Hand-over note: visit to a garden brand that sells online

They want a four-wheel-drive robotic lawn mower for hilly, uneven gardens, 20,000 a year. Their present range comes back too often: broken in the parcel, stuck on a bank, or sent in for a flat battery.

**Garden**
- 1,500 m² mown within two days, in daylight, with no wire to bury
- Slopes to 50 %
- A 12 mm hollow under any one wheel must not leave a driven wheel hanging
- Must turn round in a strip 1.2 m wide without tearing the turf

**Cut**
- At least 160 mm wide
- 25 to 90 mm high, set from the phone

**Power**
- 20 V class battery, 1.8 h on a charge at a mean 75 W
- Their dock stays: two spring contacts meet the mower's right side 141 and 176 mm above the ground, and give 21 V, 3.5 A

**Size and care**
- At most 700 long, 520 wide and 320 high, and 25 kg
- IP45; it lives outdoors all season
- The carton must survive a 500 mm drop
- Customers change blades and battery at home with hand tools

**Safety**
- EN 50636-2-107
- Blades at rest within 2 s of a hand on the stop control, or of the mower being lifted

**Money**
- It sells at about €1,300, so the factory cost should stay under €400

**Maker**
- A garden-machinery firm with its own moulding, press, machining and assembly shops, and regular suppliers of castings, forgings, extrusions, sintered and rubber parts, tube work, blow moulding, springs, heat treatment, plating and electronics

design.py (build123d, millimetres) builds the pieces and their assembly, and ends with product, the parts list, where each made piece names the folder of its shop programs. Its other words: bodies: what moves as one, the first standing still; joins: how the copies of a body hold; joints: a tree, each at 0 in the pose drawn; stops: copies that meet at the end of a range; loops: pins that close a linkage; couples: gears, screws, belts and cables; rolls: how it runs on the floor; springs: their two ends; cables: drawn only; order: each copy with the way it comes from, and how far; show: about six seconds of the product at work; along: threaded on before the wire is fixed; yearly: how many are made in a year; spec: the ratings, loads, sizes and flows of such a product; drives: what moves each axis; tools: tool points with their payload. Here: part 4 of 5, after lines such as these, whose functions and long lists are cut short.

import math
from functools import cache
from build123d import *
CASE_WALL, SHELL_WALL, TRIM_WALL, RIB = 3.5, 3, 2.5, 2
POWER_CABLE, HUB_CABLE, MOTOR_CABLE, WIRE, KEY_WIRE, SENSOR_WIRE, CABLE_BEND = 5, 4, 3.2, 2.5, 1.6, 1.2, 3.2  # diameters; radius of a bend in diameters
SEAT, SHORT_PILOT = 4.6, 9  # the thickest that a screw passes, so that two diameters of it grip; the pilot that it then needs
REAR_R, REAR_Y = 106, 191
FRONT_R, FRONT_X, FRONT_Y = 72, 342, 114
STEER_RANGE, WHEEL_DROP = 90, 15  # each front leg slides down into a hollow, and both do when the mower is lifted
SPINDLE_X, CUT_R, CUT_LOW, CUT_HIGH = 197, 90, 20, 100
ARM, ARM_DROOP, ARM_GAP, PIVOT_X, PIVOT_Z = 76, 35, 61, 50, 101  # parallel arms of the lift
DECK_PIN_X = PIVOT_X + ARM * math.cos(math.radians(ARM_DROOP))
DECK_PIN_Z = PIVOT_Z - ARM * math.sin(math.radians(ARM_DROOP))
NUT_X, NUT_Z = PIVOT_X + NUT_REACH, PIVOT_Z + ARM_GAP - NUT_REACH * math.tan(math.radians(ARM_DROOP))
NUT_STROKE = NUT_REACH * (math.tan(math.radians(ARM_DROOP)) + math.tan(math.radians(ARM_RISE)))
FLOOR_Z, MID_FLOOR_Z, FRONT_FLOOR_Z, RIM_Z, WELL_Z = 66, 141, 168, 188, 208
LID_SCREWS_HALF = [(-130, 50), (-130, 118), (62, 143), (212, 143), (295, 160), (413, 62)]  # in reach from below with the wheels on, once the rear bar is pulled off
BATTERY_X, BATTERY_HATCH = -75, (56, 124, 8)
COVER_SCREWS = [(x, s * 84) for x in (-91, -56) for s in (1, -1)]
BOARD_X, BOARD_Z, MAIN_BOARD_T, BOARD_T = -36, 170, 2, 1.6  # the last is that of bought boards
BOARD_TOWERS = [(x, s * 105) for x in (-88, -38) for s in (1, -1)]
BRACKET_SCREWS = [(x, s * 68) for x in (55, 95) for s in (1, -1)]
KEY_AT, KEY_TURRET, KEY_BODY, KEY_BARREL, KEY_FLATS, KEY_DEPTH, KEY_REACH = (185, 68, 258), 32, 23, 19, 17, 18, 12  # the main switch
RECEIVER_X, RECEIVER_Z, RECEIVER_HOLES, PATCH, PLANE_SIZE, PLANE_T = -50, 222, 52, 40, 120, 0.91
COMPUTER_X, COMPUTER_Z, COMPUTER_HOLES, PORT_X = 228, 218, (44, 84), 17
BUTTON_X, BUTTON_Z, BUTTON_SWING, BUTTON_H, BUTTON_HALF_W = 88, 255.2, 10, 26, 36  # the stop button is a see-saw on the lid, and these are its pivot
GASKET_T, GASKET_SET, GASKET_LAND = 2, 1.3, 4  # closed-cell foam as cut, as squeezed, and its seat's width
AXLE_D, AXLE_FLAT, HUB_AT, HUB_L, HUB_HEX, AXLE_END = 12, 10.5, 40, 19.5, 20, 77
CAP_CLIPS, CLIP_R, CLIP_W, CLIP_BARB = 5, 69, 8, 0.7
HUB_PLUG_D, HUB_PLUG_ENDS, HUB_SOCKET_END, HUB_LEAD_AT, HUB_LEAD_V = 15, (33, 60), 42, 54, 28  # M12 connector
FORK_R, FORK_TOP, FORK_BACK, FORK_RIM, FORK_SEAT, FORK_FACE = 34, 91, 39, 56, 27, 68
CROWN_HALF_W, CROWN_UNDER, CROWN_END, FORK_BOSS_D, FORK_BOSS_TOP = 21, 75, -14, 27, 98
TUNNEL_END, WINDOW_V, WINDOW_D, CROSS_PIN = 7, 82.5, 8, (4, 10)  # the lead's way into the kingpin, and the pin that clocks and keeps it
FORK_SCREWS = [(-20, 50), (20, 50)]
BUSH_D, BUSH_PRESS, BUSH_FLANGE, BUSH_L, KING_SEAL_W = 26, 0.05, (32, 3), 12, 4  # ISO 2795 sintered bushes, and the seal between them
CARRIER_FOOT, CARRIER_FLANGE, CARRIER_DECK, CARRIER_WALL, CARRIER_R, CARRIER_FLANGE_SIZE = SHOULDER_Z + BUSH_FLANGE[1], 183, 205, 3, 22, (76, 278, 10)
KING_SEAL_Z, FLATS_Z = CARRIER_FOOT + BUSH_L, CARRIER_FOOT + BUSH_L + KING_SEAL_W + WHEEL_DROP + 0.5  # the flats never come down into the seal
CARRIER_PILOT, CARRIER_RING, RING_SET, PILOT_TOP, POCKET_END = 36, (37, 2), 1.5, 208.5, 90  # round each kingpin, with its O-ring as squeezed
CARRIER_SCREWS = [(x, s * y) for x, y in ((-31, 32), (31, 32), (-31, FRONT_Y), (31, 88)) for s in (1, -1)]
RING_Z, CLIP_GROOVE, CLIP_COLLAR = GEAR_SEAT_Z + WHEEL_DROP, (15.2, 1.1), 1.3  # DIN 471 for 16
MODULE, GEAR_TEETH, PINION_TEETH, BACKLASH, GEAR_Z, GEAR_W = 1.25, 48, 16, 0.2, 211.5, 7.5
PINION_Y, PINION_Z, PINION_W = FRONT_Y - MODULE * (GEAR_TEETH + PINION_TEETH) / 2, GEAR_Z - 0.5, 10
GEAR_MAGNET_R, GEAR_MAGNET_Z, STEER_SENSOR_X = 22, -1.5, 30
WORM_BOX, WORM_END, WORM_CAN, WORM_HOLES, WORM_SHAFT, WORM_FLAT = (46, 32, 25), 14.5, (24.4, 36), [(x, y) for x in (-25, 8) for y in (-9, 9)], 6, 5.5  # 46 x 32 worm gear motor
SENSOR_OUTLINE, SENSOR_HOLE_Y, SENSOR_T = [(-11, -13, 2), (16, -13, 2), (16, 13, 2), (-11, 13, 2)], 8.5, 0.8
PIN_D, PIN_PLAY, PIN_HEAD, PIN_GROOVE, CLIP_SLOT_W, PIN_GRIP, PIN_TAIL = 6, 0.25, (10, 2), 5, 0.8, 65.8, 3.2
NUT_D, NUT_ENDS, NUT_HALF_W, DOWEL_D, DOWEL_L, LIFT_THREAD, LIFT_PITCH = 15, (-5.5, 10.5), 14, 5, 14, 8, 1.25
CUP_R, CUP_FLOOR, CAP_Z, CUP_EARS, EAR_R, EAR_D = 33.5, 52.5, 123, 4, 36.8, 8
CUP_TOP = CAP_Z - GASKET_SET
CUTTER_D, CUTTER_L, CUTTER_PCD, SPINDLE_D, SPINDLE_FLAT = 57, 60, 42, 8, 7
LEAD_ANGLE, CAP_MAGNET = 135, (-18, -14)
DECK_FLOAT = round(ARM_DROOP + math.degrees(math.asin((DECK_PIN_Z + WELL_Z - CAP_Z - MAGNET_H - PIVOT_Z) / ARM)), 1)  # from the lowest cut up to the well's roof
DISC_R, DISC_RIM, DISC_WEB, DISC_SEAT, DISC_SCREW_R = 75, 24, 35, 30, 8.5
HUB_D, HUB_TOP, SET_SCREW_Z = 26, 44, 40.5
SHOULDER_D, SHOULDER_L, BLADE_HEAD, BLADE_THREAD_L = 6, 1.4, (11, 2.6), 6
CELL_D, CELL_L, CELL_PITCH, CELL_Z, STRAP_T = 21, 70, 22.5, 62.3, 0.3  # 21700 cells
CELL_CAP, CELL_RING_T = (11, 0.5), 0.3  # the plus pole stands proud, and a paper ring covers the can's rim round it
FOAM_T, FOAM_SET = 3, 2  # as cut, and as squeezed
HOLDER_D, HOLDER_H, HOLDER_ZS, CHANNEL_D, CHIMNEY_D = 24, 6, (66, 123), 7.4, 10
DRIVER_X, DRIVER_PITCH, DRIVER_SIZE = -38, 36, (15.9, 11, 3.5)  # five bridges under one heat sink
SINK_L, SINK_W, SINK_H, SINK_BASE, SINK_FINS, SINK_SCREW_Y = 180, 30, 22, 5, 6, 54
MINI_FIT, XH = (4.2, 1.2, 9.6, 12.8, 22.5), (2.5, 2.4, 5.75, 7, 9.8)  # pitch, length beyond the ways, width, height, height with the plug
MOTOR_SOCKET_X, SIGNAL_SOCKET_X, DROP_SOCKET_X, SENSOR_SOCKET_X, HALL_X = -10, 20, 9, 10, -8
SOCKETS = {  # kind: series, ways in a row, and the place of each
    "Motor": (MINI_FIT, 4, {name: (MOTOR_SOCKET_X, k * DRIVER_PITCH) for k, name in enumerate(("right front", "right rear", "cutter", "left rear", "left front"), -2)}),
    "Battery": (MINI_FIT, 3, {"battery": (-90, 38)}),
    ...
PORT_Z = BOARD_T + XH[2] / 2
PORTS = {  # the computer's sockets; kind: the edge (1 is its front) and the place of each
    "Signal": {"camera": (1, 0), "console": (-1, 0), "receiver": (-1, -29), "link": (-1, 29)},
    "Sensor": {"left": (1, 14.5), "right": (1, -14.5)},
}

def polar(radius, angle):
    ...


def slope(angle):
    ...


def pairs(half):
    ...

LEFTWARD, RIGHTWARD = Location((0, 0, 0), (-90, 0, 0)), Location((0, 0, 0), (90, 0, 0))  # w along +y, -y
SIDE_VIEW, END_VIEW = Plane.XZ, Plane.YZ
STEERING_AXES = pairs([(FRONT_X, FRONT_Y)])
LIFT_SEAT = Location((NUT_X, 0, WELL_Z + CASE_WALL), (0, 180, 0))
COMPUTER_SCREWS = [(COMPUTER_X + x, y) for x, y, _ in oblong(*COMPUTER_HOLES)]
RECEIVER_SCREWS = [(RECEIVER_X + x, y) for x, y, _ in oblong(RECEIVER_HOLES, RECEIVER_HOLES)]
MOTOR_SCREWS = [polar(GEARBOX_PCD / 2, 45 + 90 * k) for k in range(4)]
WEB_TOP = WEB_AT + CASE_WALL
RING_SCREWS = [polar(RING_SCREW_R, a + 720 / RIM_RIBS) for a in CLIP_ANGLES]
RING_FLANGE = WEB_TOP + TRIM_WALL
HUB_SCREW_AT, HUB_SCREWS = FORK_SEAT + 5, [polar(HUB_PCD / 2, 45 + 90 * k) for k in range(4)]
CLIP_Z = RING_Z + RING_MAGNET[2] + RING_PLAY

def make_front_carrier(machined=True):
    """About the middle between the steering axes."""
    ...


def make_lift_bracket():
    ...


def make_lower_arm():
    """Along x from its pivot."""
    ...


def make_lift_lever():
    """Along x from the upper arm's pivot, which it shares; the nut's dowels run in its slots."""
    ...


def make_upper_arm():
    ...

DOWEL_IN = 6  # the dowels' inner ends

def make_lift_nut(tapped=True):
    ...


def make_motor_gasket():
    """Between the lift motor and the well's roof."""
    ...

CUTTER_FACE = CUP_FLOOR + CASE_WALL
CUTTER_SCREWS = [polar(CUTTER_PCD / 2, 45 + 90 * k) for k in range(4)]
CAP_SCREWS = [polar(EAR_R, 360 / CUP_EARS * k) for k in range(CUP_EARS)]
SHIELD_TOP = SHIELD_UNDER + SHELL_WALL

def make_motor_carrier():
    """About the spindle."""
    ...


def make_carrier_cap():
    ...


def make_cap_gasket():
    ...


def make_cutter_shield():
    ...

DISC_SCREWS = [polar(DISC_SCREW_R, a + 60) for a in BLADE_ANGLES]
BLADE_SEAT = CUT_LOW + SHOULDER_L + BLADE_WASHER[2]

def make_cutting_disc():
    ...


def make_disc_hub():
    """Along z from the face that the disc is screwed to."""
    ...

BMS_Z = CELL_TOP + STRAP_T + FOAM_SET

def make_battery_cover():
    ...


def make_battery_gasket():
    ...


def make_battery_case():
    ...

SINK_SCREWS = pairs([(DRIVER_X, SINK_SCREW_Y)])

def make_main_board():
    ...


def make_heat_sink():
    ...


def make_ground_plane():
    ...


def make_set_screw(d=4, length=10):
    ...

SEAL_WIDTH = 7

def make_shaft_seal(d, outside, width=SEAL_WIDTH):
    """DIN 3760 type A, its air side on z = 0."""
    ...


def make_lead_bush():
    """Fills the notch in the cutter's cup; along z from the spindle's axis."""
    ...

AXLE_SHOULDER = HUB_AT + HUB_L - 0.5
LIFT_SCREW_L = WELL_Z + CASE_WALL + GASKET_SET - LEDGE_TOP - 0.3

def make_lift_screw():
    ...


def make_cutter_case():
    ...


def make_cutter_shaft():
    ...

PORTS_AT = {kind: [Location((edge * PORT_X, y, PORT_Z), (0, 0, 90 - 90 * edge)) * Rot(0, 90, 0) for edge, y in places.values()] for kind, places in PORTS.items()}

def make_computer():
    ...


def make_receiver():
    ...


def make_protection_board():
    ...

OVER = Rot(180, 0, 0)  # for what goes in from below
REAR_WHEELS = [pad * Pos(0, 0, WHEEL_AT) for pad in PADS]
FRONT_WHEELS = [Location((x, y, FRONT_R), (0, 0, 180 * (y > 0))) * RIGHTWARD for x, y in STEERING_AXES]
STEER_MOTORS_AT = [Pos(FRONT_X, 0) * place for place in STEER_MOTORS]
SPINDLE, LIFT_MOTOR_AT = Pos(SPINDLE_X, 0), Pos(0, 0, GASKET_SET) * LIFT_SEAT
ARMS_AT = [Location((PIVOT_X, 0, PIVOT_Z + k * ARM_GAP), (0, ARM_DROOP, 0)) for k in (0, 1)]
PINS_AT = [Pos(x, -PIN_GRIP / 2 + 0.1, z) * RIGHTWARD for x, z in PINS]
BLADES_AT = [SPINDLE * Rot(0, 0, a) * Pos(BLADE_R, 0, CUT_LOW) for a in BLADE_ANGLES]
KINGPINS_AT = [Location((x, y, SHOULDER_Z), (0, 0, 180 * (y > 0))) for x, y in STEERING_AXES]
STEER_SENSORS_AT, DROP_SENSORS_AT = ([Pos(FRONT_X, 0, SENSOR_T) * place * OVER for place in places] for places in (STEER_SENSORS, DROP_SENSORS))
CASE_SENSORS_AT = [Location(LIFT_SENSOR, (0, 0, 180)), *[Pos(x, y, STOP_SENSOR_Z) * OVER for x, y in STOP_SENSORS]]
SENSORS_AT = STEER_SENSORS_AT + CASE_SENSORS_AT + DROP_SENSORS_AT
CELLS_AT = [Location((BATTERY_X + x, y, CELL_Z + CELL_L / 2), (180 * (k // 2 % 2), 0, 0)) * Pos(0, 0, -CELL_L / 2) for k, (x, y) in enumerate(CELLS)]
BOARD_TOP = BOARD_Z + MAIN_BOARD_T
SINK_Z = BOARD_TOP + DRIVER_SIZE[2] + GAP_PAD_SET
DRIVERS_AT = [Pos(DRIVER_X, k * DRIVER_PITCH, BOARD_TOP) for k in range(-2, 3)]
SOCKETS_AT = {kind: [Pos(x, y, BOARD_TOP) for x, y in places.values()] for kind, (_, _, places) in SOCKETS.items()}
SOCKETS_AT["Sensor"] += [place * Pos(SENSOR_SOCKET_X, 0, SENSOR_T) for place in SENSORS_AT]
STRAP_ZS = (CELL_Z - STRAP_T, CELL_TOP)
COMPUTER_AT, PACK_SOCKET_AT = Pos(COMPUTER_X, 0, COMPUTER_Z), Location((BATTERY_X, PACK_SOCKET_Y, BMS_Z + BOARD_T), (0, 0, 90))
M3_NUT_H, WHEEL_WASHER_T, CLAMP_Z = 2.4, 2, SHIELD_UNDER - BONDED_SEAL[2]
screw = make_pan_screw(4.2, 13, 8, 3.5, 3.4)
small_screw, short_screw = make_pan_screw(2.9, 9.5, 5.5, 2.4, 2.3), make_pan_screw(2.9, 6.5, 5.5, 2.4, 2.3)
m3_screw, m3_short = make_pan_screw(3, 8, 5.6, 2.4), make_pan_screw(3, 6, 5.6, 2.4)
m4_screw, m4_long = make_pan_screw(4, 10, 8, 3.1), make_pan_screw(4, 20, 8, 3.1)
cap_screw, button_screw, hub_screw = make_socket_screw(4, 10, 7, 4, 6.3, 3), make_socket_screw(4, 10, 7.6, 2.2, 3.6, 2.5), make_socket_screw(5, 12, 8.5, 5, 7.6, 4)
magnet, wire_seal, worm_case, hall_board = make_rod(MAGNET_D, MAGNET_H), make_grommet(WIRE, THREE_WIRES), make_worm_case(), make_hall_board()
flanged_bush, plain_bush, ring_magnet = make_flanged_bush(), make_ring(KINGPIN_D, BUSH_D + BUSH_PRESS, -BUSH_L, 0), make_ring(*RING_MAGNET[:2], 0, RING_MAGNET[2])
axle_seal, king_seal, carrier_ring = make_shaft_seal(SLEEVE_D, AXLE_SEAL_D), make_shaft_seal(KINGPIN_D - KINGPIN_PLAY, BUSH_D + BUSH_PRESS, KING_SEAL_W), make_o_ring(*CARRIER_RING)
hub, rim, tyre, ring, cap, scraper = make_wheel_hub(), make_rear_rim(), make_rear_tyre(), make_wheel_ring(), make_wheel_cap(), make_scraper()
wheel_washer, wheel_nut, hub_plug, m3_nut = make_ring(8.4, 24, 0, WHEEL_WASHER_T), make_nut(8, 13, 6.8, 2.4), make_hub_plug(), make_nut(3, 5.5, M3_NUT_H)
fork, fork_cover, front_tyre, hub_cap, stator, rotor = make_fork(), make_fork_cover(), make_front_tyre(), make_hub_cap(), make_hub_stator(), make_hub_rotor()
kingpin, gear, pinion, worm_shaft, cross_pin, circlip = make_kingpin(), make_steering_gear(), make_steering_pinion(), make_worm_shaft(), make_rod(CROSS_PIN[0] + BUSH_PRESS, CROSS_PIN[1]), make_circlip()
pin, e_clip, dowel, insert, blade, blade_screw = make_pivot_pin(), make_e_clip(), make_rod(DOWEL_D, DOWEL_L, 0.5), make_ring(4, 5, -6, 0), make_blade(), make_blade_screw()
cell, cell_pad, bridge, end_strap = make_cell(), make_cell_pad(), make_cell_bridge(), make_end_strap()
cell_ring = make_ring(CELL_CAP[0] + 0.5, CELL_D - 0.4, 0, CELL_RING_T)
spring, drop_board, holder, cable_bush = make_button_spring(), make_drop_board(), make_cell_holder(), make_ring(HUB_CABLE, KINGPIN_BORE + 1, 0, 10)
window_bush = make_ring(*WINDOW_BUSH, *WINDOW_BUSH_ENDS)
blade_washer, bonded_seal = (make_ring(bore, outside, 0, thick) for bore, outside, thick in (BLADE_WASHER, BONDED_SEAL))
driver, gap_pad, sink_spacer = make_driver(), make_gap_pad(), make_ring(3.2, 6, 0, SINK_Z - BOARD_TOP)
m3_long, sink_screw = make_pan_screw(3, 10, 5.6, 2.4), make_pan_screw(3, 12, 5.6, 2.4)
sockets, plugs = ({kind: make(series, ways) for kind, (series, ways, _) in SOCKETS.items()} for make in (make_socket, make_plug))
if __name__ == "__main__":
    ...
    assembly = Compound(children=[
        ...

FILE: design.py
        *[wheel * tyre for wheel in REAR_WHEELS],  # Rear tyre
        *[wheel * ring for wheel in REAR_WHEELS],  # Wheel ring
        *[wheel * Pos(x, v, RING_FLANGE) * screw for wheel in REAR_WHEELS for x, v in RING_SCREWS],  # Ring screw
        *[wheel * Pos(0, 0, WEB_TOP) * wheel_washer for wheel in REAR_WHEELS],  # Wheel washer
        *[wheel * Pos(0, 0, WEB_TOP + WHEEL_WASHER_T) * wheel_nut for wheel in REAR_WHEELS],  # Wheel nut
        *[wheel * cap for wheel in REAR_WHEELS],  # Wheel cap
        Pos(FRONT_X, 0) * make_front_carrier(),  # Front carrier-1
        *[Pos(FRONT_X + x, y, CARRIER_FLANGE + CARRIER_WALL) * screw for x, y in CARRIER_SCREWS],  # Carrier screw
        *[Pos(x, y, CARRIER_FLANGE - RING_SET / 2) * carrier_ring for x, y in STEERING_AXES],  # Carrier O-ring
        *[Pos(x, y, CARRIER_FOOT) * flanged_bush for x, y in STEERING_AXES],  # Lower kingpin bush
        *[Pos(x, y, FLATS_Z) * plain_bush for x, y in STEERING_AXES],  # Upper kingpin bush
        *[Pos(x, y, KING_SEAL_Z + KING_SEAL_W) * OVER * king_seal for x, y in STEERING_AXES],  # Kingpin seal
        *[place * kingpin for place in KINGPINS_AT],  # Kingpin
        *[wheel * Pos(0, WINDOW_V, CROWN_END) * cross_pin for wheel in FRONT_WHEELS],  # Cross pin
        *[Pos(x, y, FLATS_Z) * cable_bush for x, y in STEERING_AXES],  # Cable bush
        *[wheel * Pos(0, WINDOW_V) * window_bush for wheel in FRONT_WHEELS],  # Window bush
        *[Pos(x, y, GEAR_Z) * gear for x, y in STEERING_AXES],  # Steering gear

        *[Pos(x + GEAR_MAGNET_R, y, GEAR_Z + GEAR_MAGNET_Z) * magnet for x, y in STEERING_AXES],  # Gear magnet
        *[Pos(x, y, RING_Z) * ring_magnet for x, y in STEERING_AXES],  # Ring magnet
        *[Location((x, y, CLIP_Z), (0, 0, 90)) * circlip for x, y in STEERING_AXES],  # Circlip
        *[place * worm_case for place in STEER_MOTORS_AT],  # Steering motor
        *[place * worm_shaft for place in STEER_MOTORS_AT],  # Steering shaft
        *[place * Pos(0, 0, PINION_Z - CARRIER_DECK) * pinion for place in STEER_MOTORS_AT],  # Steering pinion
        *[place * Pos(x, y, CARRIER_WALL) * m3_screw for place in STEER_MOTORS_AT for x, y in WORM_HOLES],  # Steering motor screw
        *[wheel * fork for wheel in FRONT_WHEELS],  # Fork
        *[wheel * fork_cover for wheel in FRONT_WHEELS],  # Fork cover
        *[wheel * Pos(u, v, FORK_RIM + TRIM_WALL) * m4_screw for wheel in FRONT_WHEELS for u, v in FORK_SCREWS],  # Fork cover screw
        *[wheel * stator for wheel in FRONT_WHEELS],  # Hub motor axle
        *[wheel * rotor for wheel in FRONT_WHEELS],  # Hub motor shell
        *[wheel * Pos(u, v, HUB_SCREW_AT) * hub_screw for wheel in FRONT_WHEELS for u, v in HUB_SCREWS],  # Hub motor screw
        *[wheel * hub_plug for wheel in FRONT_WHEELS],  # Hub motor plug
        *[wheel * front_tyre for wheel in FRONT_WHEELS],  # Front tyre
        *[wheel * OVER * hub_cap for wheel in FRONT_WHEELS],  # Hub cap
        Location() * make_lift_bracket(),  # Lift bracket-1
        *[Pos(x, y, MID_FLOOR_Z - CASE_WALL) * OVER * screw for x, y in BRACKET_SCREWS],  # Bracket screw
        ARMS_AT[0] * make_lower_arm(),  # Lower arm-1
        ARMS_AT[1] * make_upper_arm(),  # Upper arm-1
        ARMS_AT[1] * make_lift_lever(),  # Lift lever-1
        *[place * pin for place in PINS_AT],  # Pivot pin
        *[place * Pos(0, 0, -PIN_GRIP - 0.75) * e_clip for place in PINS_AT],  # E-clip
        LIFT_MOTOR_AT * worm_case,  # Lift motor-1
        LIFT_MOTOR_AT * make_lift_screw(),  # Lift screw-1
        LIFT_MOTOR_AT * make_motor_gasket(),  # Motor gasket-1
        *[LIFT_SEAT * Pos(x, y, CASE_WALL) * m3_long for x, y in WORM_HOLES],  # Lift motor screw
        Pos(NUT_X, 0, NUT_Z) * make_lift_nut(),  # Lift nut-1
        *[Pos(NUT_X, s * DOWEL_IN, NUT_Z) * way * dowel for s, way in ((1, LEFTWARD), (-1, RIGHTWARD))],  # Nut dowel
        SPINDLE * make_motor_carrier(),  # Motor carrier-1
        SPINDLE * Rot(0, 0, LEAD_ANGLE) * END_VIEW.location * make_lead_bush(),  # Lead bush-1
        SPINDLE * Pos(0, 0, CUP_TOP) * make_cap_gasket(),  # Cap gasket-1
        SPINDLE * Pos(0, 0, CAP_Z) * make_carrier_cap(),  # Carrier cap-1
        *[SPINDLE * Pos(x, y, CAP_Z + TRIM_WALL - 1) * small_screw for x, y in CAP_SCREWS],  # Cap screw
        SPINDLE * Pos(*CAP_MAGNET, CAP_Z) * magnet,  # Lift magnet-1
        SPINDLE * Pos(0, 0, CUTTER_FACE) * make_cutter_case(),  # Cutter motor-1
        SPINDLE * Pos(0, 0, CUTTER_FACE) * make_cutter_shaft(),  # Cutter shaft-1
        SPINDLE * Pos(0, 0, CUP_FLOOR - SEAL_WIDTH) * make_shaft_seal(SPINDLE_D, 22),  # Cutter seal-1
        SPINDLE * make_cutter_shield(),  # Cutter shield-1
        *[SPINDLE * Pos(x, y, z) * bonded_seal for z in (SHIELD_TOP, CLAMP_Z) for x, y in CUTTER_SCREWS],  # Cutter screw seal
        *[SPINDLE * Pos(x, y, CLAMP_Z) * OVER * m4_long for x, y in CUTTER_SCREWS],  # Cutter motor screw
        SPINDLE * Pos(0, 0, DISC_SEAT) * make_disc_hub(),  # Disc hub-1
        SPINDLE * Location((-HUB_D / 2, 0, SET_SCREW_Z), (0, -90, 0)) * make_set_screw(),  # Set screw-1
        SPINDLE * make_cutting_disc(),  # Cutting disc-1
        *[SPINDLE * Pos(x, y, DISC_SEAT - SHELL_WALL) * OVER * button_screw for x, y in DISC_SCREWS],  # Disc screw
        *[place * Pos(0, 0, BLADE_SEAT - CUT_LOW) * OVER * insert for place in BLADES_AT],  # Blade insert
        *[place * Pos(0, 0, SHOULDER_L) * blade_washer for place in BLADES_AT],  # Blade washer
        *[place * blade for place in BLADES_AT],  # Blade
        *[place * OVER * blade_screw for place in BLADES_AT],  # Blade screw
        Location() * make_battery_cover(),  # Battery cover-1
        Pos(0, 0, FLOOR_Z - GASKET_T) * make_battery_gasket(),  # Battery gasket-1
        *[Pos(x, y, FLOOR_Z - SEAT) * OVER * screw for x, y in COVER_SCREWS],  # Cover screw
        Pos(BATTERY_X, 0) * make_battery_case(),  # Battery case-1
        *[place * cell for place in CELLS_AT],  # Cell
        *[place * Pos(0, 0, CELL_L - CELL_CAP[1]) * cell_ring for place in CELLS_AT],  # Insulating ring
        *[Pos(BATTERY_X, 0, z) * holder for z in HOLDER_ZS],  # Cell holder
        *[Pos(BATTERY_X, k * CELL_PITCH, STRAP_ZS[side]) * bridge for k, side in ((-0.5, 0), (1.5, 0), (-1.5, 1), (0.5, 1))],  # Cell bridge
        *[Location((BATTERY_X, k * CELL_PITCH, STRAP_ZS[side]), (0, 0, 180 * side)) * end_strap for k, side in ((-2, 0), (2, 1))],  # End strap
        *[Pos(BATTERY_X, 0, z) * cell_pad for z in (STRAP_ZS[0] - FOAM_T, BMS_Z - FOAM_SET)],  # Cell pad
        Pos(BATTERY_X, 0, BMS_Z) * make_protection_board(),  # Protection board-1
        Pos(BOARD_X, 0, BOARD_Z) * make_main_board(),  # Main board-1
        *[Pos(x, y, BOARD_TOP) * small_screw for x, y in BOARD_TOWERS],  # Board screw
        *[place * driver for place in DRIVERS_AT],  # Motor driver
        *[place * Pos(0, 0, DRIVER_SIZE[2]) * gap_pad for place in DRIVERS_AT],  # Thermal pad
        Pos(DRIVER_X, 0, SINK_Z) * make_heat_sink(),  # Heat sink-1
        *[Pos(x, y, BOARD_TOP) * sink_spacer for x, y in SINK_SCREWS],  # Sink spacer
        *[Pos(x, y, BOARD_Z) * OVER * sink_screw for x, y in SINK_SCREWS],  # Sink screw
        *[place * sockets["Motor"] for place in SOCKETS_AT["Motor"]],  # Motor socket
        *[place * plugs["Motor"] for place in SOCKETS_AT["Motor"]],  # Motor plug
        *[place * sockets["Battery"] for place in SOCKETS_AT["Battery"]],  # Battery socket
        *[place * plugs["Battery"] for place in (*SOCKETS_AT["Battery"], PACK_SOCKET_AT)],  # Battery plug
        *[place * sockets["Charge"] for place in SOCKETS_AT["Charge"]],  # Charge socket
        *[place * plugs["Charge"] for place in SOCKETS_AT["Charge"]],  # Charge plug
        *[place * sockets["Signal"] for place in SOCKETS_AT["Signal"]],  # Signal socket
        *[place * plugs["Signal"] for place in SOCKETS_AT["Signal"]],  # Signal plug
        *[place * sockets["Sensor"] for place in SOCKETS_AT["Sensor"]],  # Sensor socket
        *[place * plugs["Sensor"] for place in SOCKETS_AT["Sensor"]],  # Sensor plug
        *[place * sockets["Key"] for place in SOCKETS_AT["Key"]],  # Key socket
        *[place * plugs["Key"] for place in SOCKETS_AT["Key"]],  # Key plug
        *[place * hall_board for place in STEER_SENSORS_AT + CASE_SENSORS_AT],  # Hall board
        *[place * drop_board for place in DROP_SENSORS_AT],  # Drop board
        *[place * Pos(x, y) * OVER * m3_short for place in STEER_SENSORS_AT + DROP_SENSORS_AT for x, y in pairs([(0, SENSOR_HOLE_Y)])],  # Steering sensor screw
        *[place * Pos(x, y, SENSOR_T) * short_screw for place in CASE_SENSORS_AT for x, y in pairs([(0, SENSOR_HOLE_Y)])],  # Sensor screw
        COMPUTER_AT * make_computer(),  # Vision computer-1
        *[Pos(x, y, COMPUTER_Z) * OVER * small_screw for x, y in COMPUTER_SCREWS],  # Computer screw
        *[COMPUTER_AT * place * plugs["Signal"] for place in PORTS_AT["Signal"]],  # Computer plug
        *[COMPUTER_AT * place * plugs["Sensor"] for place in PORTS_AT["Sensor"]],  # Ultrasonic plug
        Pos(RECEIVER_X, 0, RECEIVER_Z) * make_receiver(),  # Satellite receiver-1
        Pos(RECEIVER_X, 0, RECEIVER_Z) * make_ground_plane(),  # Ground plane-1
        *[Pos(x, y, RECEIVER_Z - BOARD_T) * OVER * small_screw for x, y in RECEIVER_SCREWS],  # Receiver screw
    ])


def made(material, finish, *names, **words):
    return {name: {"folder": name.lower().replace(" ", "_"), "material": material, "finish": finish, **words} for name in names}


def bought(what, *names, **words):
    return {name: {"bought": what, **words} for name in names}


def tapped(d, pitch, places, z0, z1, male=False):
    return [{"male": male, "d": d, "pitch": pitch, "from": [x, y, z0], "to": [x, y, z1]} for x, y in places]


def some(name, first, last=None):
    return [f"{name}-{k}" for k in range(first, (last or first) + 1)]


def side(k, *names, each=1):
    """The copies on the left (1) or right (2) of pieces that each side has so many of."""
    return [copy for name in names for copy in some(name, (k - 1) * each + 1, k * each)]


def put(copies, way=(0, 0, 1), travel=40):
    return {"put": [copies] if isinstance(copies, str) else copies, "from": list(way), "travel": travel}


def lead(d, finish, *corners):
    """A cable along corners, which are rounded; a body's name among them holds for those that follow."""
    body, stops = "chassis", []
    for corner in corners:
        if isinstance(corner, str):
            body = corner
        else:
            stops.append((body, Vector(corner)))
    ways = [(b - a).normalized() for (_, a), (_, b) in zip(stops, stops[1:])]
    through = [(*stops[0], ways[0])]
    for (body, corner), come, go in zip(stops[1:], ways, ways[1:]):
        leg = CABLE_BEND * d * slope(come.get_angle(go) / 2)
        through += [(body, corner - come * leg, come), (body, corner + go * leg, go)] if leg > 0.01 else [(body, corner, go)]
    through.append((*stops[-1], ways[-1]))
    return {"d": d, "finish": finish, "through": [[body, [round(v, 2) for v in point], [round(v, 3) for v in way]] for body, point, way in through]}


UP, DOWN, AHEAD, BACK, LEFT, RIGHT = (0, 0, 1), (0, 0, -1), (1, 0, 0), (-1, 0, 0), (0, 1, 0), (0, -1, 0)
SIDES = ((1, "left", 1), (2, "right", -1))
GRAPHITE, BLACK, ORANGE, SILVER = "#3a3a3c plastic", "#1d1d1f plastic", "#f4561e plastic", "#77787b plastic"
REAR_MOTOR = "brushless planetary gear motor 50 mm, 18 V 35 W, 90:1, 45 rpm, 6 N m, Hall sensors, shaft 12 mm with collar"
HUB_MOTOR = "geared brushless hub motor 104 mm, 18 V 20 W, 40:1, 66 rpm, 1.6 N m, Hall sensors, sealed, flange 4 x M5 with M12 socket"
STEER_MOTOR = "worm gear motor 18 V 30 rpm, 0.8 N m, 46 x 32, shaft 6 mm, Hall encoder"
LIFT_MOTOR = "worm gear motor 18 V 100 rpm, 0.18 N m, 46 x 32, sealed M8 lead screw shaft with a 5 mm journal, Hall encoder"
CUTTER_MOTOR = "brushless motor 57 mm, 18 V 80 W, 3000 rpm, 0.25 N m, Hall sensors, two 608 bearings, shaft 8 mm"
KEY_SWITCH = "sealed key switch 19 mm, 24 V 4 A, on and off with detents, its key comes out when off"

pieces = {
    **made("PP-GF30", GRAPHITE, "Tub", "Lid"),
    **made("PP-GF30", BLACK, "Rear rim"),
    **made("ASA", SILVER, "Hood"),
    **made("ASA", GRAPHITE, "Skirt", "Rear panel", "Wheel cap", "Fork cover", "Hub cap"),
    **made("ASA", BLACK, "Console", "Spoiler back", "Camera cowl"),
    **made("ASA", ORANGE, "Rear bar", "Wheel ring", "Front comb"),
    **made("ASA", "#d0201a plastic", "Stop button"),
    **made("PP-GF30", GRAPHITE, "Side guard", "Left side guard", "Floor guard", "Cutter shield"),
    **made("PA6-GF30", GRAPHITE, "Drive housing", "Scraper", "Cutting disc"),
    **made("PA6-GF30", BLACK, "Lift bracket", "Lower arm", "Upper arm", "Lift lever", "Motor carrier", "Carrier cap", "Steering gear"),
    **made("PC-ABS V0", BLACK, "Battery case", "Cell holder"),
    **made("PC-ABS V0", GRAPHITE, "Battery cover"),
    **made("acetal (POM)", "white plastic", "Lift nut", threads=tapped(LIFT_THREAD, LIFT_PITCH, [(0, 0)], *NUT_ENDS)),
    **made("rubber EPDM", "#2b2b2c rubber", "Rear tyre", "Front tyre"),
    **made("silicone", "white rubber", "Lid seal"),
    **made("foam", "black foam", "Battery gasket", "Motor gasket", "Cap gasket", "Cell pad"),
    **made("aluminium A380", "aluminium", "Front carrier", "Fork"),
    **made("zinc", "zinc", "Wheel hub", "Steering pinion"),
    **made("aluminium 6061-T6", "aluminium", "Disc hub"),
    **made("stainless steel 303", "stainless steel", "Kingpin"),
    **made("stainless steel 304", "stainless steel", "Pivot pin", "Rain electrode", "Button spring"),
    **made("aluminium 6063-T6", "aluminium", "Heat sink", threads=tapped(3, 0.5, pairs([(0, SINK_SCREW_Y)]), 0, SINK_BASE)),
    **made("galvanised steel DX51D", "zinc steel", "Ground plane"),
    **made("bolt steel 23MnB4", "zinc steel", "Blade screw", threads=tapped(4, 0.7, [(0, 0)], -SHOULDER_L, -SHOULDER_L - BLADE_THREAD_L, True)),
    **made("stainless steel 420", "polished steel", "Blade"),
    **made("brass C260", "nickel", "Charging contact"),
    **made("nickel silver", "nickel", "Cell bridge", "End strap"),
    **made("FR4", "green", "Main board", "Hall board", "Drop board"),
    **bought("TAPPING 4.2x13", "Lid screw", "Hood screw", "Skirt screw", "Comb screw", "Cowl screw", "Console screw", "Panel screw", "Guard screw", "Housing screw", "Ring screw", "Carrier screw", "Bracket screw", "Cover screw", "Scraper screw", finish="stainless steel"),
    **bought("TAPPING 2.9x9.5", "Spoiler screw", "Cap screw", "Board screw", "Computer screw", "Receiver screw", finish="stainless steel"),
    **bought("TAPPING 2.9x6.5", "Sensor screw", finish="stainless steel"),
    # every machine screw, the set screw and the blade screws go in with threadlocker
    **bought("ISO7045 M3x8", "Steering motor screw", finish="stainless steel"),
    **bought("ISO7045 M3x6", "Steering sensor screw", finish="stainless steel"),
    **bought("ISO7045 M3x10", "Lift motor screw", finish="stainless steel"),
    **bought("ISO7045 M3x12", "Sink screw", finish="stainless steel"),
    **bought("ISO7045 M4x10", "Fork cover screw", finish="stainless steel"),
    **bought("ISO7045 M4x20", "Cutter motor screw", finish="stainless steel"),
    **bought("ISO4762 M4x10", "Gearmotor screw", finish="stainless steel"),
    **bought("ISO7380 M4x10", "Disc screw", finish="stainless steel"),
    **bought("ISO4026 M4x10", "Set screw", finish="stainless steel"),
    **bought("ISO7040 M8", "Wheel nut", finish="stainless steel"),
    **bought("large washer ISO 7093 M8", "Wheel washer", material="stainless steel 304", finish="stainless steel", grams=6.3),
    **bought("ISO7089 M4", "Blade washer", finish="stainless steel"),
    **bought("ISO4762 M5x12", "Hub motor screw", finish="stainless steel"),
    **bought("ISO4032 M3", "Contact nut", "Second contact nut", finish="stainless steel"),
    **bought("STUD M3x25", "Upper contact stud", finish="stainless steel"),
    **bought("STUD M3x20", "Lower contact stud", finish="stainless steel"),
    **bought("grooved pin ISO 8740 5 x 14", "Nut dowel", material="stainless steel 303", finish="stainless steel", grams=2.1),
    **bought("grooved pin ISO 8740 4 x 10", "Cross pin", material="stainless steel 303", finish="stainless steel", grams=1),
    **bought("DIN6799 5", "E-clip", finish="stainless steel"),
    **bought("INSERT M4x6", "Blade insert"),
    **bought("sealed ball bearing 6001-2RS, 12 x 28 x 8", "Axle bearing outer", "Axle bearing inner", material="bearing steel 100Cr6", finish="steel"),
    **bought("spacer bush 12 x 17 x 15, ends ground", "Axle spacer", material="steel", finish="zinc steel"),
    **bought("hardened and ground spacer ring 12 x 17 x 8.5", "Seal sleeve", material="stainless steel 420", finish="stainless steel"),
    **bought("oiled sintered bronze flanged bush ISO 2795 20 x 26 x 15, flange 32 x 3", "Lower kingpin bush", material="sintered bronze", finish="bronze"),
    **bought("oiled sintered bronze bush ISO 2795 20 x 26 x 12", "Upper kingpin bush", material="sintered bronze", finish="bronze"),
    **bought("ORING 50x3", "Housing O-ring"),
    **bought("ORING 37x2", "Carrier O-ring"),
    **bought("MAGNET 8x4", "Button magnet", "Gear magnet", "Lift magnet"),
    **bought("ring magnet 30 x 16 x 4, magnetised along, polymer-bonded neodymium", "Ring magnet", material="bonded neodymium", finish="black paint", grams=12),
    **bought("shaft circlip DIN 471 16 x 1, groove 15.2 x 1.1", "Circlip", material="spring steel", finish="blackened spring steel", grams=0.8, flexible=True),
    **bought("ring terminal M3, 1.5 mm2", "Ring terminal", material="copper", finish="tin", grams=0.7),
    **bought("rotary shaft seal 17 x 30 x 7, type A, nbr", "Axle seal", material="rubber", finish="black rubber", grams=7),
    **bought("low-friction lip seal 20 x 26 x 4, nbr, for turning and sliding shafts", "Kingpin seal", material="rubber", finish="black rubber", grams=1.8),
    **bought("rotary shaft seal 8 x 22 x 7, type A, fkm", "Cutter seal", material="rubber", finish="black rubber", grams=5),
    **bought("sealing grommet for a 12 mm hole and one 5 mm cable", "Cutter grommet", material="rubber EPDM", finish="black rubber"),
    **bought("sealing grommet for a 12 mm hole and two 2.5 mm wires", "Charge grommet", material="rubber EPDM", finish="black rubber"),
    **bought("sealing grommet for a 12 mm hole and three 2.5 mm wires", "Lid grommet", material="rubber EPDM", finish="black rubber"),
    **bought("slide-in sealing bush for a 9 mm notch and one 5 mm cable", "Lead bush", material="rubber EPDM", finish="black rubber"),
    **bought("bonded seal M4, a steel ring 7 x 1 with a nitrile lip", "Gearmotor screw seal", "Cutter screw seal", material="stainless steel 304", finish="stainless steel", grams=0.2),
    **bought("sealing sleeve for an 11 mm bore and a 4 mm cable", "Cable bush", material="silicone", finish="black rubber"),
    **bought("rubber sleeve 6.4 x 8.2 x 4.8", "Window bush", material="rubber EPDM", finish="black rubber"),
    **bought("flat seal 19 x 23 x 1", "Switch seal", material="rubber NBR", finish="black rubber"),
    **bought("spacer 6 x 3.2 x 4.5", "Sink spacer", material="aluminium", finish="aluminium"),
    **bought("self-adhesive thermal pad 15 x 10 x 1.5, soft gap filler, 6 W/mK", "Thermal pad", material="silicone", finish="grey rubber", grams=0.7),
    **bought("self-adhesive fish paper ring for the plus pole of a 21700", "Insulating ring", material="card", finish="#4f7a5a paint", grams=0.1),
    **bought("circular cable plug M12 Y, 8 pins, angled, 30 V, 6 A", "Hub motor plug", material="PA6 with gilded brass contacts", finish=BLACK, grams=18, threads=tapped(12, 1, [(0, 0)], HUB_PLUG_ENDS[0], HUB_SOCKET_END)),
    **bought(KEY_SWITCH, "Main switch", material="zinc alloy", finish="chrome", grams=38, threads=tapped(KEY_BARREL, 1, [(0, 0)], 1, KEY_REACH, True)),
    **bought(KEY_SWITCH, "Main switch key", material="brass", finish="#d0201a plastic", grams=12),
    **bought("panel nut M19 x 1", "Switch nut", material="brass", finish="nickel", threads=tapped(KEY_BARREL, 1, [(0, 0)], 0, 3)),
    **bought("three-phase bridge DRV8332DKD, 50 V 8 A, 13 A peak", "Motor driver", material="epoxy with tinned copper leads", finish=BLACK, grams=2),
    **{f"{kind} {half}": {"bought": f"{what} {word}", "material": "PA6 with tinned brass contacts", "finish": "#e9e6da plastic"} for kind, what in (("Motor", "Mini-Fit Jr 8-way 13 A"), ("Battery", "Mini-Fit Jr 6-way 3 x 13 A"), ("Charge", "Mini-Fit Jr 2-way 13 A"), ("Signal", "JST XH 6-way 3 A"), ("Sensor", "JST XH 3-way 3 A"), ("Key", "JST XH 2-way 3 A")) for half, word in (("socket", "board header"), ("plug", "cable plug"))},
    **bought("JST XH 6-way 3 A cable plug", "Computer plug", material="PA6 with tinned brass contacts", finish="#e9e6da plastic"),
    **bought("JST XH 3-way 3 A cable plug", "Ultrasonic plug", material="PA6 with tinned brass contacts", finish="#e9e6da plastic"),
    **bought("weldable ePTFE membrane vent on a PP ring, 19 mm", "Vent", material="PP", finish=BLACK, grams=1),
    **bought(REAR_MOTOR, "Rear gearmotor", material="steel", finish="zinc steel", grams=1150, threads=tapped(4, 0.7, MOTOR_SCREWS, 0, -8)),
    **bought(REAR_MOTOR, "Rear axle", material="stainless steel 420", finish="stainless steel", grams=70, threads=tapped(8, 1.25, [(0, 0)], AXLE_SHOULDER, AXLE_END, True)),
    **bought(HUB_MOTOR, "Hub motor axle", material="steel", finish="zinc steel", grams=850, threads=tapped(5, 0.8, HUB_SCREWS, FORK_SEAT, FORK_SEAT - 10) + tapped(12, 1, [(0, 0)], HUB_SCREW_AT, HUB_SOCKET_END, True)),
    **bought(HUB_MOTOR, "Hub motor shell", material="aluminium", finish="black paint", grams=620),
    **bought(STEER_MOTOR, "Steering motor", material="zinc alloy", finish="zinc alloy", grams=165, threads=tapped(3, 0.5, WORM_HOLES, 0, -6)),
    **bought(STEER_MOTOR, "Steering shaft", material="steel", finish="steel", grams=8),
    **bought(LIFT_MOTOR, "Lift motor", material="zinc alloy", finish="zinc alloy", grams=165, threads=tapped(3, 0.5, WORM_HOLES, 0, -6)),
    **bought(LIFT_MOTOR, "Lift screw", material="stainless steel 304", finish="stainless steel", grams=34, threads=tapped(LIFT_THREAD, LIFT_PITCH, [(0, 0)], 4, LIFT_SCREW_L, True)),
    **bought(CUTTER_MOTOR, "Cutter motor", material="steel", finish="zinc steel", grams=720, threads=tapped(4, 0.7, CUTTER_SCREWS, 0, 10)),
    **bought(CUTTER_MOTOR, "Cutter shaft", material="stainless steel 420", finish="stainless steel", grams=30),
    **bought("lithium-ion cell 21700, 3.6 V 4 Ah", "Cell", material="nickel steel", finish="#3f62c9 plastic", grams=68),
    **bought("battery protection board 5S 18 V 30 A with balancer, fuse, thermistor and socket", "Protection board", material="FR4", finish="green", grams=28),
    **bought("vision computer module 5 V 5 W with heat spreader, inertial unit, Wi-Fi, Bluetooth and 4G", "Vision computer", material="aluminium", finish="black anodised aluminium", grams=95),
    **bought("dual-band RTK satellite receiver 5 V 0.6 W with patch antenna", "Satellite receiver", material="FR4", finish="#c9b98f plastic", grams=85),
    **bought("colour camera module 5 V 1 W, sealed 20 mm barrel with glass window", "Camera", material="PC", finish="black glass", grams=18),
    **bought("ultrasonic sensor 5 V 58 kHz, sealed 16 mm barrel", "Ultrasonic sensor", material="PC", finish=BLACK, grams=9),
    **bought("self-adhesive membrane keypad, six keys and status lamps", "Keypad", material="PET", finish="#2a2d33 plastic", grams=10),
}

CONTACT_STUDS = [some(f"{level} contact stud", 1, 2) for level in ("Upper", "Lower")]
bodies = {"chassis": ["Tub-1"]}
joints, stops, couples, drives, joins, cables, groups = [], [], [], [], [], [], {}
for k, name, s in SIDES:
    out, inward = (0, s, 0), (0, -s, 0)
    bodies[f"{name} rear wheel"] = side(k, "Rear axle", "Wheel hub", "Rear rim", "Rear tyre", "Wheel ring", "Wheel washer", "Wheel nut", "Wheel cap", "Axle spacer", "Seal sleeve") + side(k, "Axle bearing inner", each=2) + side(k, "Ring screw", each=CAP_CLIPS)
    bodies[f"{name} steering gear"] = side(k, "Steering gear", "Gear magnet")
    bodies[f"{name} fork"] = side(k, "Fork", "Fork cover", "Kingpin", "Cross pin", "Cable bush", "Window bush", "Ring magnet", "Circlip", "Hub motor axle", "Hub motor plug") + side(k, "Fork cover screw", each=2) + side(k, "Hub motor screw", each=4)
    bodies[f"{name} front wheel"] = side(k, "Hub motor shell", "Front tyre", "Hub cap")
    bodies[f"{name} pinion"] = side(k, "Steering shaft", "Steering pinion")
    joints += [
        {"name": f"{name} rear wheel", "type": "hinge", "on": "chassis", "moves": f"{name} rear wheel", "at": [0, s * REAR_Y, REAR_R], "axis": LEFT},
        {"name": f"{name} steering", "type": "hinge", "on": "chassis", "moves": f"{name} steering gear", "at": [FRONT_X, s * FRONT_Y, PILOT_TOP], "axis": UP, "range": [-STEER_RANGE, STEER_RANGE]},
        {"name": f"{name} wheel drop", "type": "slide", "on": f"{name} steering gear", "moves": f"{name} fork", "at": [FRONT_X, s * FRONT_Y, KING_SEAL_Z], "axis": DOWN, "range": [0, WHEEL_DROP], "lifted": True},
        {"name": f"{name} front wheel", "type": "hinge", "on": f"{name} fork", "moves": f"{name} front wheel", "at": [FRONT_X, s * FRONT_Y, FRONT_R], "axis": LEFT},
        {"name": f"{name} pinion", "type": "hinge", "on": "chassis", "moves": f"{name} pinion", "at": [FRONT_X, s * PINION_Y, CARRIER_DECK], "axis": UP},
    ]
    stops += [{"joint": f"{name} wheel drop", "at": at, "between": side(k, *pair)} for at, pair in ((0, ("Fork", "Lower kingpin bush")), (WHEEL_DROP, ("Ring magnet", "Steering gear")))]
    couples.append({"follows": f"{name} pinion", "drive": f"{name} steering", "ratio": -GEAR_TEETH / PINION_TEETH, "between": side(k, "Steering pinion", "Steering gear")})
    drives += [
        {"joint": f"{name} rear wheel", "by": side(k, "Rear gearmotor", "Rear axle"), "rated": 6, "peak": 10, "speed": 270},
        {"joint": f"{name} front wheel", "by": side(k, "Hub motor axle", "Hub motor shell"), "rated": 1.6, "peak": 3, "speed": 396},
        {"joint": f"{name} steering", "by": side(k, "Steering motor", "Steering shaft"), "rated": 2.2, "peak": 3.5, "speed": 60},
    ]
    joins += [[*side(k, a, b), how] for a, b, how in (("Axle seal", "Drive housing", "press"), ("Wheel cap", "Rear rim", "snap"), ("Kingpin", "Fork", "press"), ("Cross pin", "Fork", "press"), ("Cable bush", "Kingpin", "press"), ("Window bush", "Fork", "press"), ("Gear magnet", "Steering gear", "glue"), ("Front tyre", "Hub motor shell", "press"), ("Hub cap", "Front tyre", "press"))]
    joins.append([*side(k, "Steering pinion", "Steering shaft"), "glue"])  # retaining compound; the flat carries the torque
    joins += [[copy, "Front carrier-1", "press"] for copy in side(k, "Lower kingpin bush", "Kingpin seal", "Upper kingpin bush")]
    joins += [[f"Nut dowel-{k}", "Lift nut-1", "press"], [f"Button magnet-{k}", "Stop button-1", "glue"]]
    joins.append([f"Rain electrode-{k}", "Console-1", "press"])  # knurled and set hot
    joins += [[stud, f"Charging contact-{k}", "press"] for stud in CONTACT_STUDS[k - 1]]  # clinched
    joins += [[ring, f"Drive housing-{k}", "press"] for ring in side(k, "Axle bearing outer", each=2)]  # the axle only slides through the inner rings, and the wheel nut clamps them
    groups[f"{name} drive"] = [
        put(side(k, "Drive housing")),
        put([f"Axle bearing outer-{2 * k - 1}", f"Axle bearing inner-{2 * k - 1}"], inward),
        put(side(k, "Axle spacer"), out),
        put([f"Axle bearing outer-{2 * k}", f"Axle bearing inner-{2 * k}"], out),
        put(side(k, "Housing O-ring"), inward),
        put(side(k, "Rear gearmotor", "Rear axle"), inward, 90),
        put(side(k, "Gearmotor screw seal", each=4), out, 50),
        put(side(k, "Gearmotor screw", each=4), out, 50),
        put(side(k, "Seal sleeve"), out, 50),
        put(side(k, "Axle seal"), out, 50),
    ]
    groups[f"{name} wheel"] = [put(side(k, "Rear rim")), put(side(k, "Rear tyre"), out, 60), put(side(k, "Wheel ring"), out), put(side(k, "Ring screw", each=CAP_CLIPS), out)]
    groups[f"{name} leg"] = [
        put(side(k, "Hub motor axle", "Hub motor shell")),
        put(side(k, "Front tyre"), out, 90),
        put(side(k, "Hub cap"), inward),
        put(side(k, "Fork"), out, 70),
        put(side(k, "Hub motor screw", each=4), out),
        put(side(k, "Kingpin"), UP),
        put(side(k, "Cross pin"), inward),
        put(side(k, "Cable bush"), UP),
        put(side(k, "Window bush"), out, 50),
        put(side(k, "Hub motor plug"), out),
        put(side(k, "Fork cover"), out),
        put(side(k, "Fork cover screw", each=2), out),
    ]
    groups[f"{name} gear"] = [put(side(k, "Steering gear")), put(side(k, "Gear magnet"), DOWN)]

bodies.update({
    "lift screw": ["Lift screw-1"],
    "lift nut": ["Lift nut-1", *some("Nut dowel", 1, 2)],
    "lower arm": ["Lower arm-1"],
    "lift lever": ["Lift lever-1"],
    "upper arm": ["Upper arm-1"],
    "deck": ["Motor carrier-1", "Carrier cap-1", "Lift magnet-1", "Cutter motor-1", "Cutter seal-1", "Cutter shield-1", "Cap gasket-1", "Lead bush-1", *some("Cap screw", 1, CUP_EARS), *some("Cutter screw seal", 1, 8), *some("Cutter motor screw", 1, 4), *some("Pivot pin", 3, 4), *some("E-clip", 3, 4)],
    "disc": ["Cutter shaft-1", "Disc hub-1", "Set screw-1", "Cutting disc-1", *some("Disc screw", 1, 3), *some("Blade insert", 1, 3), *some("Blade washer", 1, 3), *some("Blade screw", 1, 3)],
    **{f"blade {k}": some("Blade", k) for k in (1, 2, 3)},
    "stop button": ["Stop button-1", *some("Button magnet", 1, 2)],
    "key": ["Main switch key-1"],
})
joints += [
    {"name": "cutter lift", "type": "slide", "on": "chassis", "moves": "lift nut", "at": [NUT_X, 0, NUT_Z], "axis": UP, "range": [0, round(NUT_STROKE, 1)], "after": {"deck float": 0}},
    {"name": "lift screw", "type": "hinge", "on": "chassis", "moves": "lift screw", "at": [NUT_X, 0, WELL_Z], "axis": UP},
    {"name": "lower arm", "type": "hinge", "on": "chassis", "moves": "lower arm", "at": [PIVOT_X, 0, PIVOT_Z], "axis": RIGHT},
    {"name": "lift lever", "type": "hinge", "on": "chassis", "moves": "lift lever", "at": [PIVOT_X, 0, PIVOT_Z + ARM_GAP], "axis": RIGHT},
    {"name": "deck float", "type": "hinge", "on": "lift lever", "moves": "upper arm", "at": [PIVOT_X, 0, PIVOT_Z + ARM_GAP], "axis": RIGHT, "range": [0, DECK_FLOAT], "after": {"cutter lift": 0}, "holds_by": ["Upper arm-1", "Lift lever-1"]},  # the arm catches on the fingers
    {"name": "deck", "type": "hinge", "on": "lower arm", "moves": "deck", "at": [DECK_PIN_X, 0, DECK_PIN_Z], "axis": RIGHT},
    {"name": "spindle", "type": "hinge", "on": "deck", "moves": "disc", "at": [SPINDLE_X, 0, CUTTER_FACE], "axis": UP},
    *[{"name": f"blade {k}", "type": "hinge", "on": "disc", "moves": f"blade {k}", "at": list(place.position), "axis": UP, "holds_by": "load"} for k, place in enumerate(BLADES_AT, 1)],  # free on their shoulders, and held out by the disc's spin
    {"name": "stop button", "type": "hinge", "on": "chassis", "moves": "stop button", "at": [BUTTON_X, 0, BUTTON_Z], "axis": LEFT, "range": [0, BUTTON_SWING]},
    {"name": "main switch", "type": "hinge", "on": "chassis", "moves": "key", "at": list(KEY_AT), "axis": UP, "range": [0, 90], "holds_by": ["Main switch key-1", "Main switch-1"]},
]
stops += [
    {"joint": "deck float", "at": 0, "between": ["Upper arm-1", "Lift lever-1"]},
    {"joint": "deck float", "at": DECK_FLOAT, "between": ["Carrier cap-1", "Tub-1"]},
    *[{"joint": "stop button", "at": at, "between": ["Stop button-1", "Lid-1"]} for at in (0, BUTTON_SWING)],
]
couples.append({"follows": "lift screw", "drive": "cutter lift", "ratio": -360 / LIFT_PITCH, "between": ["Lift screw-1", "Lift nut-1"]})
drives += [
    {"joint": "cutter lift", "by": ["Lift motor-1", "Lift screw-1"], "rated": 180, "peak": 300, "speed": 2.1},
    {"joint": "spindle", "by": ["Cutter motor-1", "Cutter shaft-1"], "rated": 0.25, "peak": 0.5, "speed": 18000},
]
BOARD_SOCKETS = [copy for kind, (_, _, places) in SOCKETS.items() for copy in some(f"{kind} socket", 1, len(places))]
BOARD_PARTS = BOARD_SOCKETS + some("Motor driver", 1, 5)
SENSOR_BOARDS = dict(zip(SOCKETS["Sensor"][2], some("Hall board", 1, 5) + some("Drop board", 1, 2)))
SENSOR_WAYS = {name: k for k, name in enumerate(SENSOR_BOARDS, len(SENSOR_BOARDS) + 1)}  # the number of the socket and plug on each
FRONT_PLUGS, BACK_PLUGS = ["Computer plug-1", *some("Ultrasonic plug", 1, 2)], some("Computer plug", 2, 4)

joins += [
    *[[a, b, "press"] for a, b in (("Cutter grommet-1", "Tub-1"), ("Charge grommet-1", "Lid-1"), ("Lid grommet-1", "Lid-1"), ("Lid grommet-2", "Lid-1"), ("Lead bush-1", "Motor carrier-1"), ("Cutter seal-1", "Motor carrier-1"))],
    *[[insert, "Cutting disc-1", "press"] for insert in some("Blade insert", 1, 3)],  # knurled and set hot
    ["Lift magnet-1", "Carrier cap-1", "glue"],
    ["Rear bar-1", "Rear panel-1", "snap"],
    *[[a, b, "glue"] for a, b in (("Keypad-1", "Console-1"), ("Battery gasket-1", "Battery cover-1"), ("Cell pad-1", "Cell bridge-1"), ("Cell pad-2", "Cell bridge-3"), ("Protection board-1", "Cell pad-2"))],  # self-adhesive
    ["Vent-1", "Tub-1", "weld"],
    ["Battery case-1", "Battery cover-1", "weld"],  # ultrasonically: the box keeps the cover flat on its gasket
    *[[eye, "Camera cowl-1", "glue"] for eye in ("Camera-1", *some("Ultrasonic sensor", 1, 2))],  # bedded in sealant
    *[[cell, holder, "glue"] for cell in some("Cell", 1, 10) for holder in some("Cell holder", 1, 2)],
    *[[ring, cell, "glue"] for ring, cell in zip(some("Insulating ring", 1, 10), some("Cell", 1, 10))],  # self-adhesive
    *[[pad, driver, "glue"] for pad, driver in zip(some("Thermal pad", 1, 5), some("Motor driver", 1, 5))],  # self-adhesive
    *[[part, "Main board-1", "solder"] for part in BOARD_PARTS],
    *[[f"Sensor socket-{SENSOR_WAYS[name]}", board, "solder"] for name, board in SENSOR_BOARDS.items()],
    *[[f"{kind} plug-{k}", f"{kind} socket-{k}", "snap"] for kind, places in SOCKETS_AT.items() for k in range(1, len(places) + 1)],
    *[[plug, "Vision computer-1", "snap"] for plug in FRONT_PLUGS + BACK_PLUGS],
    ["Battery plug-2", "Protection board-1", "snap"],
    *[[strap, cell, "weld"] for strap, first, last in (("End strap-1", 1, 2), ("Cell bridge-1", 3, 6), ("Cell bridge-2", 7, 10), ("Cell bridge-3", 1, 4), ("Cell bridge-4", 5, 8), ("End strap-2", 9, 10)) for cell in some("Cell", first, last)],
]

for name, board in SENSOR_BOARDS.items():
    groups[name] = [put(board), *[put(f"Sensor {half}-{SENSOR_WAYS[name]}", UP if name == "lift home" else DOWN) for half in ("socket", "plug")]]
groups["main board"] = [put("Main board-1"), put(BOARD_PARTS + some("Sink spacer", 1, 2)), put(some("Thermal pad", 1, 5)), put("Heat sink-1"), put(some("Sink screw", 1, 2), DOWN)]
groups["front axle"] = [
    put("Front carrier-1"),
    put(some("Lower kingpin bush", 1, 2), DOWN),
    put(some("Kingpin seal", 1, 2)),
    put(some("Upper kingpin bush", 1, 2)),
    *[put(side(k, "Steering motor", "Steering shaft"), DOWN, 50) for k in (1, 2)],
    put(some("Steering motor screw", 1, 8)),
    put(some("Steering pinion", 1, 2)),
    put("@left angle"),
    put("@right angle"),
    put(some("Steering sensor screw", 1, 4)),
]
groups["lever"] = [put("Lift lever-1"), put("Lift nut-1"), put("Nut dowel-1", LEFT), put("Nut dowel-2", RIGHT)]
groups["cutter"] = [
    put("Motor carrier-1"),
    put("Cutter seal-1", DOWN),
    put(["Cutter motor-1", "Cutter shaft-1"], UP, 110),
    put(some("Cutter screw seal", 1, 4), DOWN),
    put("Cutter shield-1", DOWN),
    put(some("Cutter screw seal", 5, 8), DOWN),
    put(some("Cutter motor screw", 1, 4), DOWN),
    put("Disc hub-1", DOWN),
    put("Set screw-1", BACK, 15),
    put("Lead bush-1"),
    put("Cap gasket-1"),
    put("Carrier cap-1"),
    put("Lift magnet-1"),
    put(some("Cap screw", 1, CUP_EARS)),
    put(["Lower arm-1", "Upper arm-1"], BACK),
    {"put": ["@lever"], "path": [[round(-9 * v, 1) for v in (polar(1, ARM_DROOP)[1], 0, polar(1, ARM_DROOP)[0])], [-70, 0, 0]]},
    {"put": ["Lift bracket-1"], "from": BACK, "travel": 90},
    put(some("Pivot pin", 1, 4), RIGHT, 80),
    put(some("E-clip", 1, 4), BACK, 8),
]
groups["disc"] = [put("Cutting disc-1"), put(some("Blade insert", 1, 3), DOWN), put(some("Blade washer", 1, 3), DOWN), put(some("Blade", 1, 3), DOWN), put(some("Blade screw", 1, 3), DOWN)]
PLUS_UP = [k for k in range(1, 11) if (k - 1) // 2 % 2 == 0]
groups["cells"] = [
    put("Cell holder-1"),
    put(some("Cell", 1, 10)),
    put("Cell holder-2"),
    *[put([f"Insulating ring-{k}" for k in range(1, 11) if (k in PLUS_UP) == (way == UP)], way) for way in (UP, DOWN)],
    put([*some("Cell bridge", 1, 2), "End strap-1"], DOWN),
    put([*some("Cell bridge", 3, 4), "End strap-2"]),
]
groups["battery"] = [put("Battery cover-1"), put("Cell pad-1"), put("@cells"), put("Cell pad-2"), put("Protection board-1"), put("Battery case-1", UP, 90), put(["Battery gasket-1", "Battery plug-2"], UP, 90)]
groups["lid"] = [
    put("Lid-1"),
    put([*some("Lid grommet", 1, 2), "Charge grommet-1"]),
    put("Switch seal-1", DOWN, 110),
    put(["Main switch-1", "Main switch key-1"], DOWN, 110),
    put("Switch nut-1"),
    *[put(part, DOWN, 70) for part in ("Ground plane-1", "Satellite receiver-1", "@left stop", "@right stop", "Vision computer-1")],
    put([*some("Receiver screw", 1, 4), *some("Computer screw", 1, 4), *some("Sensor screw", 3, 6)], DOWN, 70),
]
groups["button"] = [put("Stop button-1"), put(some("Button magnet", 1, 2), DOWN)]
groups["shell"] = [
    put("Skirt-1"),
    *[step for k in (1, 2) for step in ({"group": f"contact {k}", "steps": [put(side(k, "Charging contact")), put(CONTACT_STUDS[k - 1], RIGHT)]}, put(f"@contact {k}", RIGHT))],
    put(some("Contact nut", 1, 4), LEFT),
    put(some("Ring terminal", 1, 2), LEFT),
    put(some("Second contact nut", 1, 4), LEFT),
    put("Hood-1"),
    put(some("Skirt screw", 1, 8), DOWN, 150),
    put("Front comb-1", DOWN),
    put(some("Comb screw", 1, 4), DOWN),
    put("Camera cowl-1"),
    put(some("Cowl screw", 1, 4), DOWN),
    put(["Camera-1", *some("Ultrasonic sensor", 1, 2)], AHEAD),
]
groups["console"] = [put("Console-1"), put(["Keypad-1", *some("Rain electrode", 1, 2)]), put("Spoiler back-1", DOWN), put(some("Spoiler screw", 1, 2), DOWN)]


def aside(name):
    return {"group": name, "steps": groups[name]}


groups["top half"] = [  # it comes off in one, and is unplugged at the main board
    put("@lid"),
    put(some("Button spring", 1, 2)),
    put("@button", UP, 50),
    put("@shell", UP, 220),
    put(some("Hood screw", 1, 6)),
    put("@console", UP, 50),
    put(some("Console screw", 1, 4)),
    put(FRONT_PLUGS, AHEAD, 12),  # a lead's contacts go into its plug after it has passed its grommet
    put(BACK_PLUGS, BACK, 12),
]

order = [
    put("Tub-1"),
    put(["Vent-1", "Lid seal-1", "Motor gasket-1", "Cutter grommet-1", *some("Carrier O-ring", 1, 2)], UP, 150),
    put(["Lift motor-1", "Lift screw-1"], UP, 100),
    put(some("Lift motor screw", 1, 4), DOWN, 150),
    *[aside(name) for name in SENSOR_BOARDS],
    aside("front axle"), put("@front axle", UP, 60),
    put(some("Carrier screw", 1, 8)),
    put(["Side guard-1", "Left side guard-1", "Floor guard-1"], DOWN, 100),
    put(some("Guard screw", 1, 6), DOWN, 100),
    aside("lever"), aside("cutter"), put("@cutter", DOWN, 130),  # the lift motor draws the nut onto its screw meanwhile
    put(some("Bracket screw", 1, 4), DOWN, 100),
    *[step for k, name, s in SIDES for step in (
        aside(f"{name} leg"), put(f"@{name} leg", DOWN, 90),
        aside(f"{name} gear"), put(f"@{name} gear"),
        put(side(k, "Ring magnet")),
        put(side(k, "Circlip")),
        put(f"@{name} drop"),
    )],
    put(some("Steering sensor screw", 5, 8)),
    *[step for k, name, s in SIDES for step in (
        aside(f"{name} drive"), put(f"@{name} drive", (0, s, 0), 130),
        put(side(k, "Housing screw", each=4), (0, s, 0)),
        put(side(k, "Scraper"), (0, s, 0)),
        put(side(k, "Scraper screw", each=2), (0, s, 0), 80),
    )],
    aside("main board"), put("@main board", UP, 70),
    put("@lift home"),
    put([*some("Board screw", 1, 4), *some("Sensor screw", 1, 2)], UP, 70),
    put([copy.replace("socket", "plug") for copy in BOARD_SOCKETS]),
    aside("lid"), aside("button"), aside("shell"), aside("console"), aside("top half"), put("@top half", UP, 220),
    put(some("Lid screw", 1, 8), DOWN, 170),
    put(some("Lid screw", 9, 2 * len(LID_SCREWS_HALF)), DOWN, 30),
    put("Rear panel-1", BACK),
    put(some("Panel screw", 1, 2), BACK),
    put("Rear bar-1", BACK),
    *[step for k, name, s in SIDES for step in (
        put(side(k, "Wheel hub"), (0, s, 0)),
        aside(f"{name} wheel"), put(f"@{name} wheel", (0, s, 0), 80),
        put(side(k, "Wheel washer"), (0, s, 0)),
        put(side(k, "Wheel nut"), (0, s, 0)),
        put(side(k, "Wheel cap"), (0, s, 0)),
    )],
    aside("cells"), aside("battery"), put("@battery", DOWN, 110),
    put(some("Cover screw", 1, 4), DOWN),
    aside("disc"), put("@disc", DOWN),
    put(some("Disc screw", 1, 3), DOWN),
]

# Rails, all on the main board:
#   VBAT, 18 V (15 to 21), 4 A mean and 29 A with every load at its peak, from ten cells (5S2P) through the protection board, three contacts a pole and a 30 A fuse
#   VKEY, VBAT behind the main switch, 1.2 A, for both converters, behind a 3 A fuse: with the key out, the relay is open and nothing draws current
#   VMOT, VBAT behind the 30 A stop relay, which the controller and both channels of the stop button must hold shut
#     the controller first charges its capacitors through 47 ohms, and reads it back to find a welded contact
#     a diode across the contact gives what the braked motors return to the battery, so VMOT stays within a volt of VBAT while the relay is open
#   +12V, 0.3 A, for the bridges' gates and the relay; +5V, 2.5 A, for the computer and all sensors; +3V3, 0.2 A, for the controller
# Loads and inputs:
#   rear, hub and cutter motors (4, 2.5 and 10 A peak): a DRV8332 bridge each, limited to that peak, which also brakes them; phases and Hall sensors share one cable
#     a shunt in each bridge's supply tells the controller of a blocked wheel, a bump or thick grass
#   steering and lift motors (1.5 A peak): a DRV8871 bridge each; motor and encoder share one cable
#     each Hall and encoder line of a motor has a pull-up to +3V3 and a capacitor at its socket
#   steering centres and lift home: a Hall board each, on an input of the controller
#   stop button: two Hall boards, which run only while they see their magnets, so that a press, a lost magnet or a broken wire stops the drives
#   lifting: a drop board at each kingpin sees its ring while the wheel carries weight; when neither does, the controller brakes the disc and opens the relay
#     on a steep climb both legs slide out with their wheels on the lawn: while the inertial unit reads 25 to 40 degrees nose up and both rear shunts show the wheels pulling, the disc is braked all the same, but the relay stays shut for the wheels
#   tilting: the computer's inertial unit
#   camera, ultrasonic sensors, satellite receiver, keypad and rain electrodes: on the computer, which has +5V and a serial link from the main board
#   charging contacts, 21 V 3.5 A: through a 5 A fuse and an ideal diode, a MOSFET that its controller holds at about 20 mV, to VBAT
PLUGS = {name: (x, y, BOARD_TOP + series[4]) for series, _, places in SOCKETS.values() for name, (x, y) in places.items()}
SENSOR_PLUGS = {name: (place * Pos(SENSOR_SOCKET_X, 0, SENSOR_T + XH[4])).position for name, place in zip(SENSOR_BOARDS, SENSORS_AT)}
JACKET, GREY, RED, BLUE = "black rubber", "grey plastic", "red plastic", "blue plastic"
COMPUTER_BACK, COMPUTER_FRONT, COMPUTER_PORT_Z = COMPUTER_X - PORT_X - XH[4], COMPUTER_X + PORT_X + XH[4], COMPUTER_Z + PORT_Z
PORT_YS = {name: y for places in PORTS.values() for name, (_, y) in places.items()}


def into(name, z):
    """A cable's last two corners: over its plug at height z, and on the plug."""
    return (*PLUGS[name][:2], z), PLUGS[name]


def three_wires(hand, *corners):
    """A sensor's plus, signal and minus, side by side."""
    step = Vector(1, hand) * (SENSOR_WIRE + 0.1)
    return [lead(SENSOR_WIRE, finish, *[Vector(corner) + step * k for corner in corners]) for k, finish in ((1, RED), (0, GREY), (-1, JACKET))]
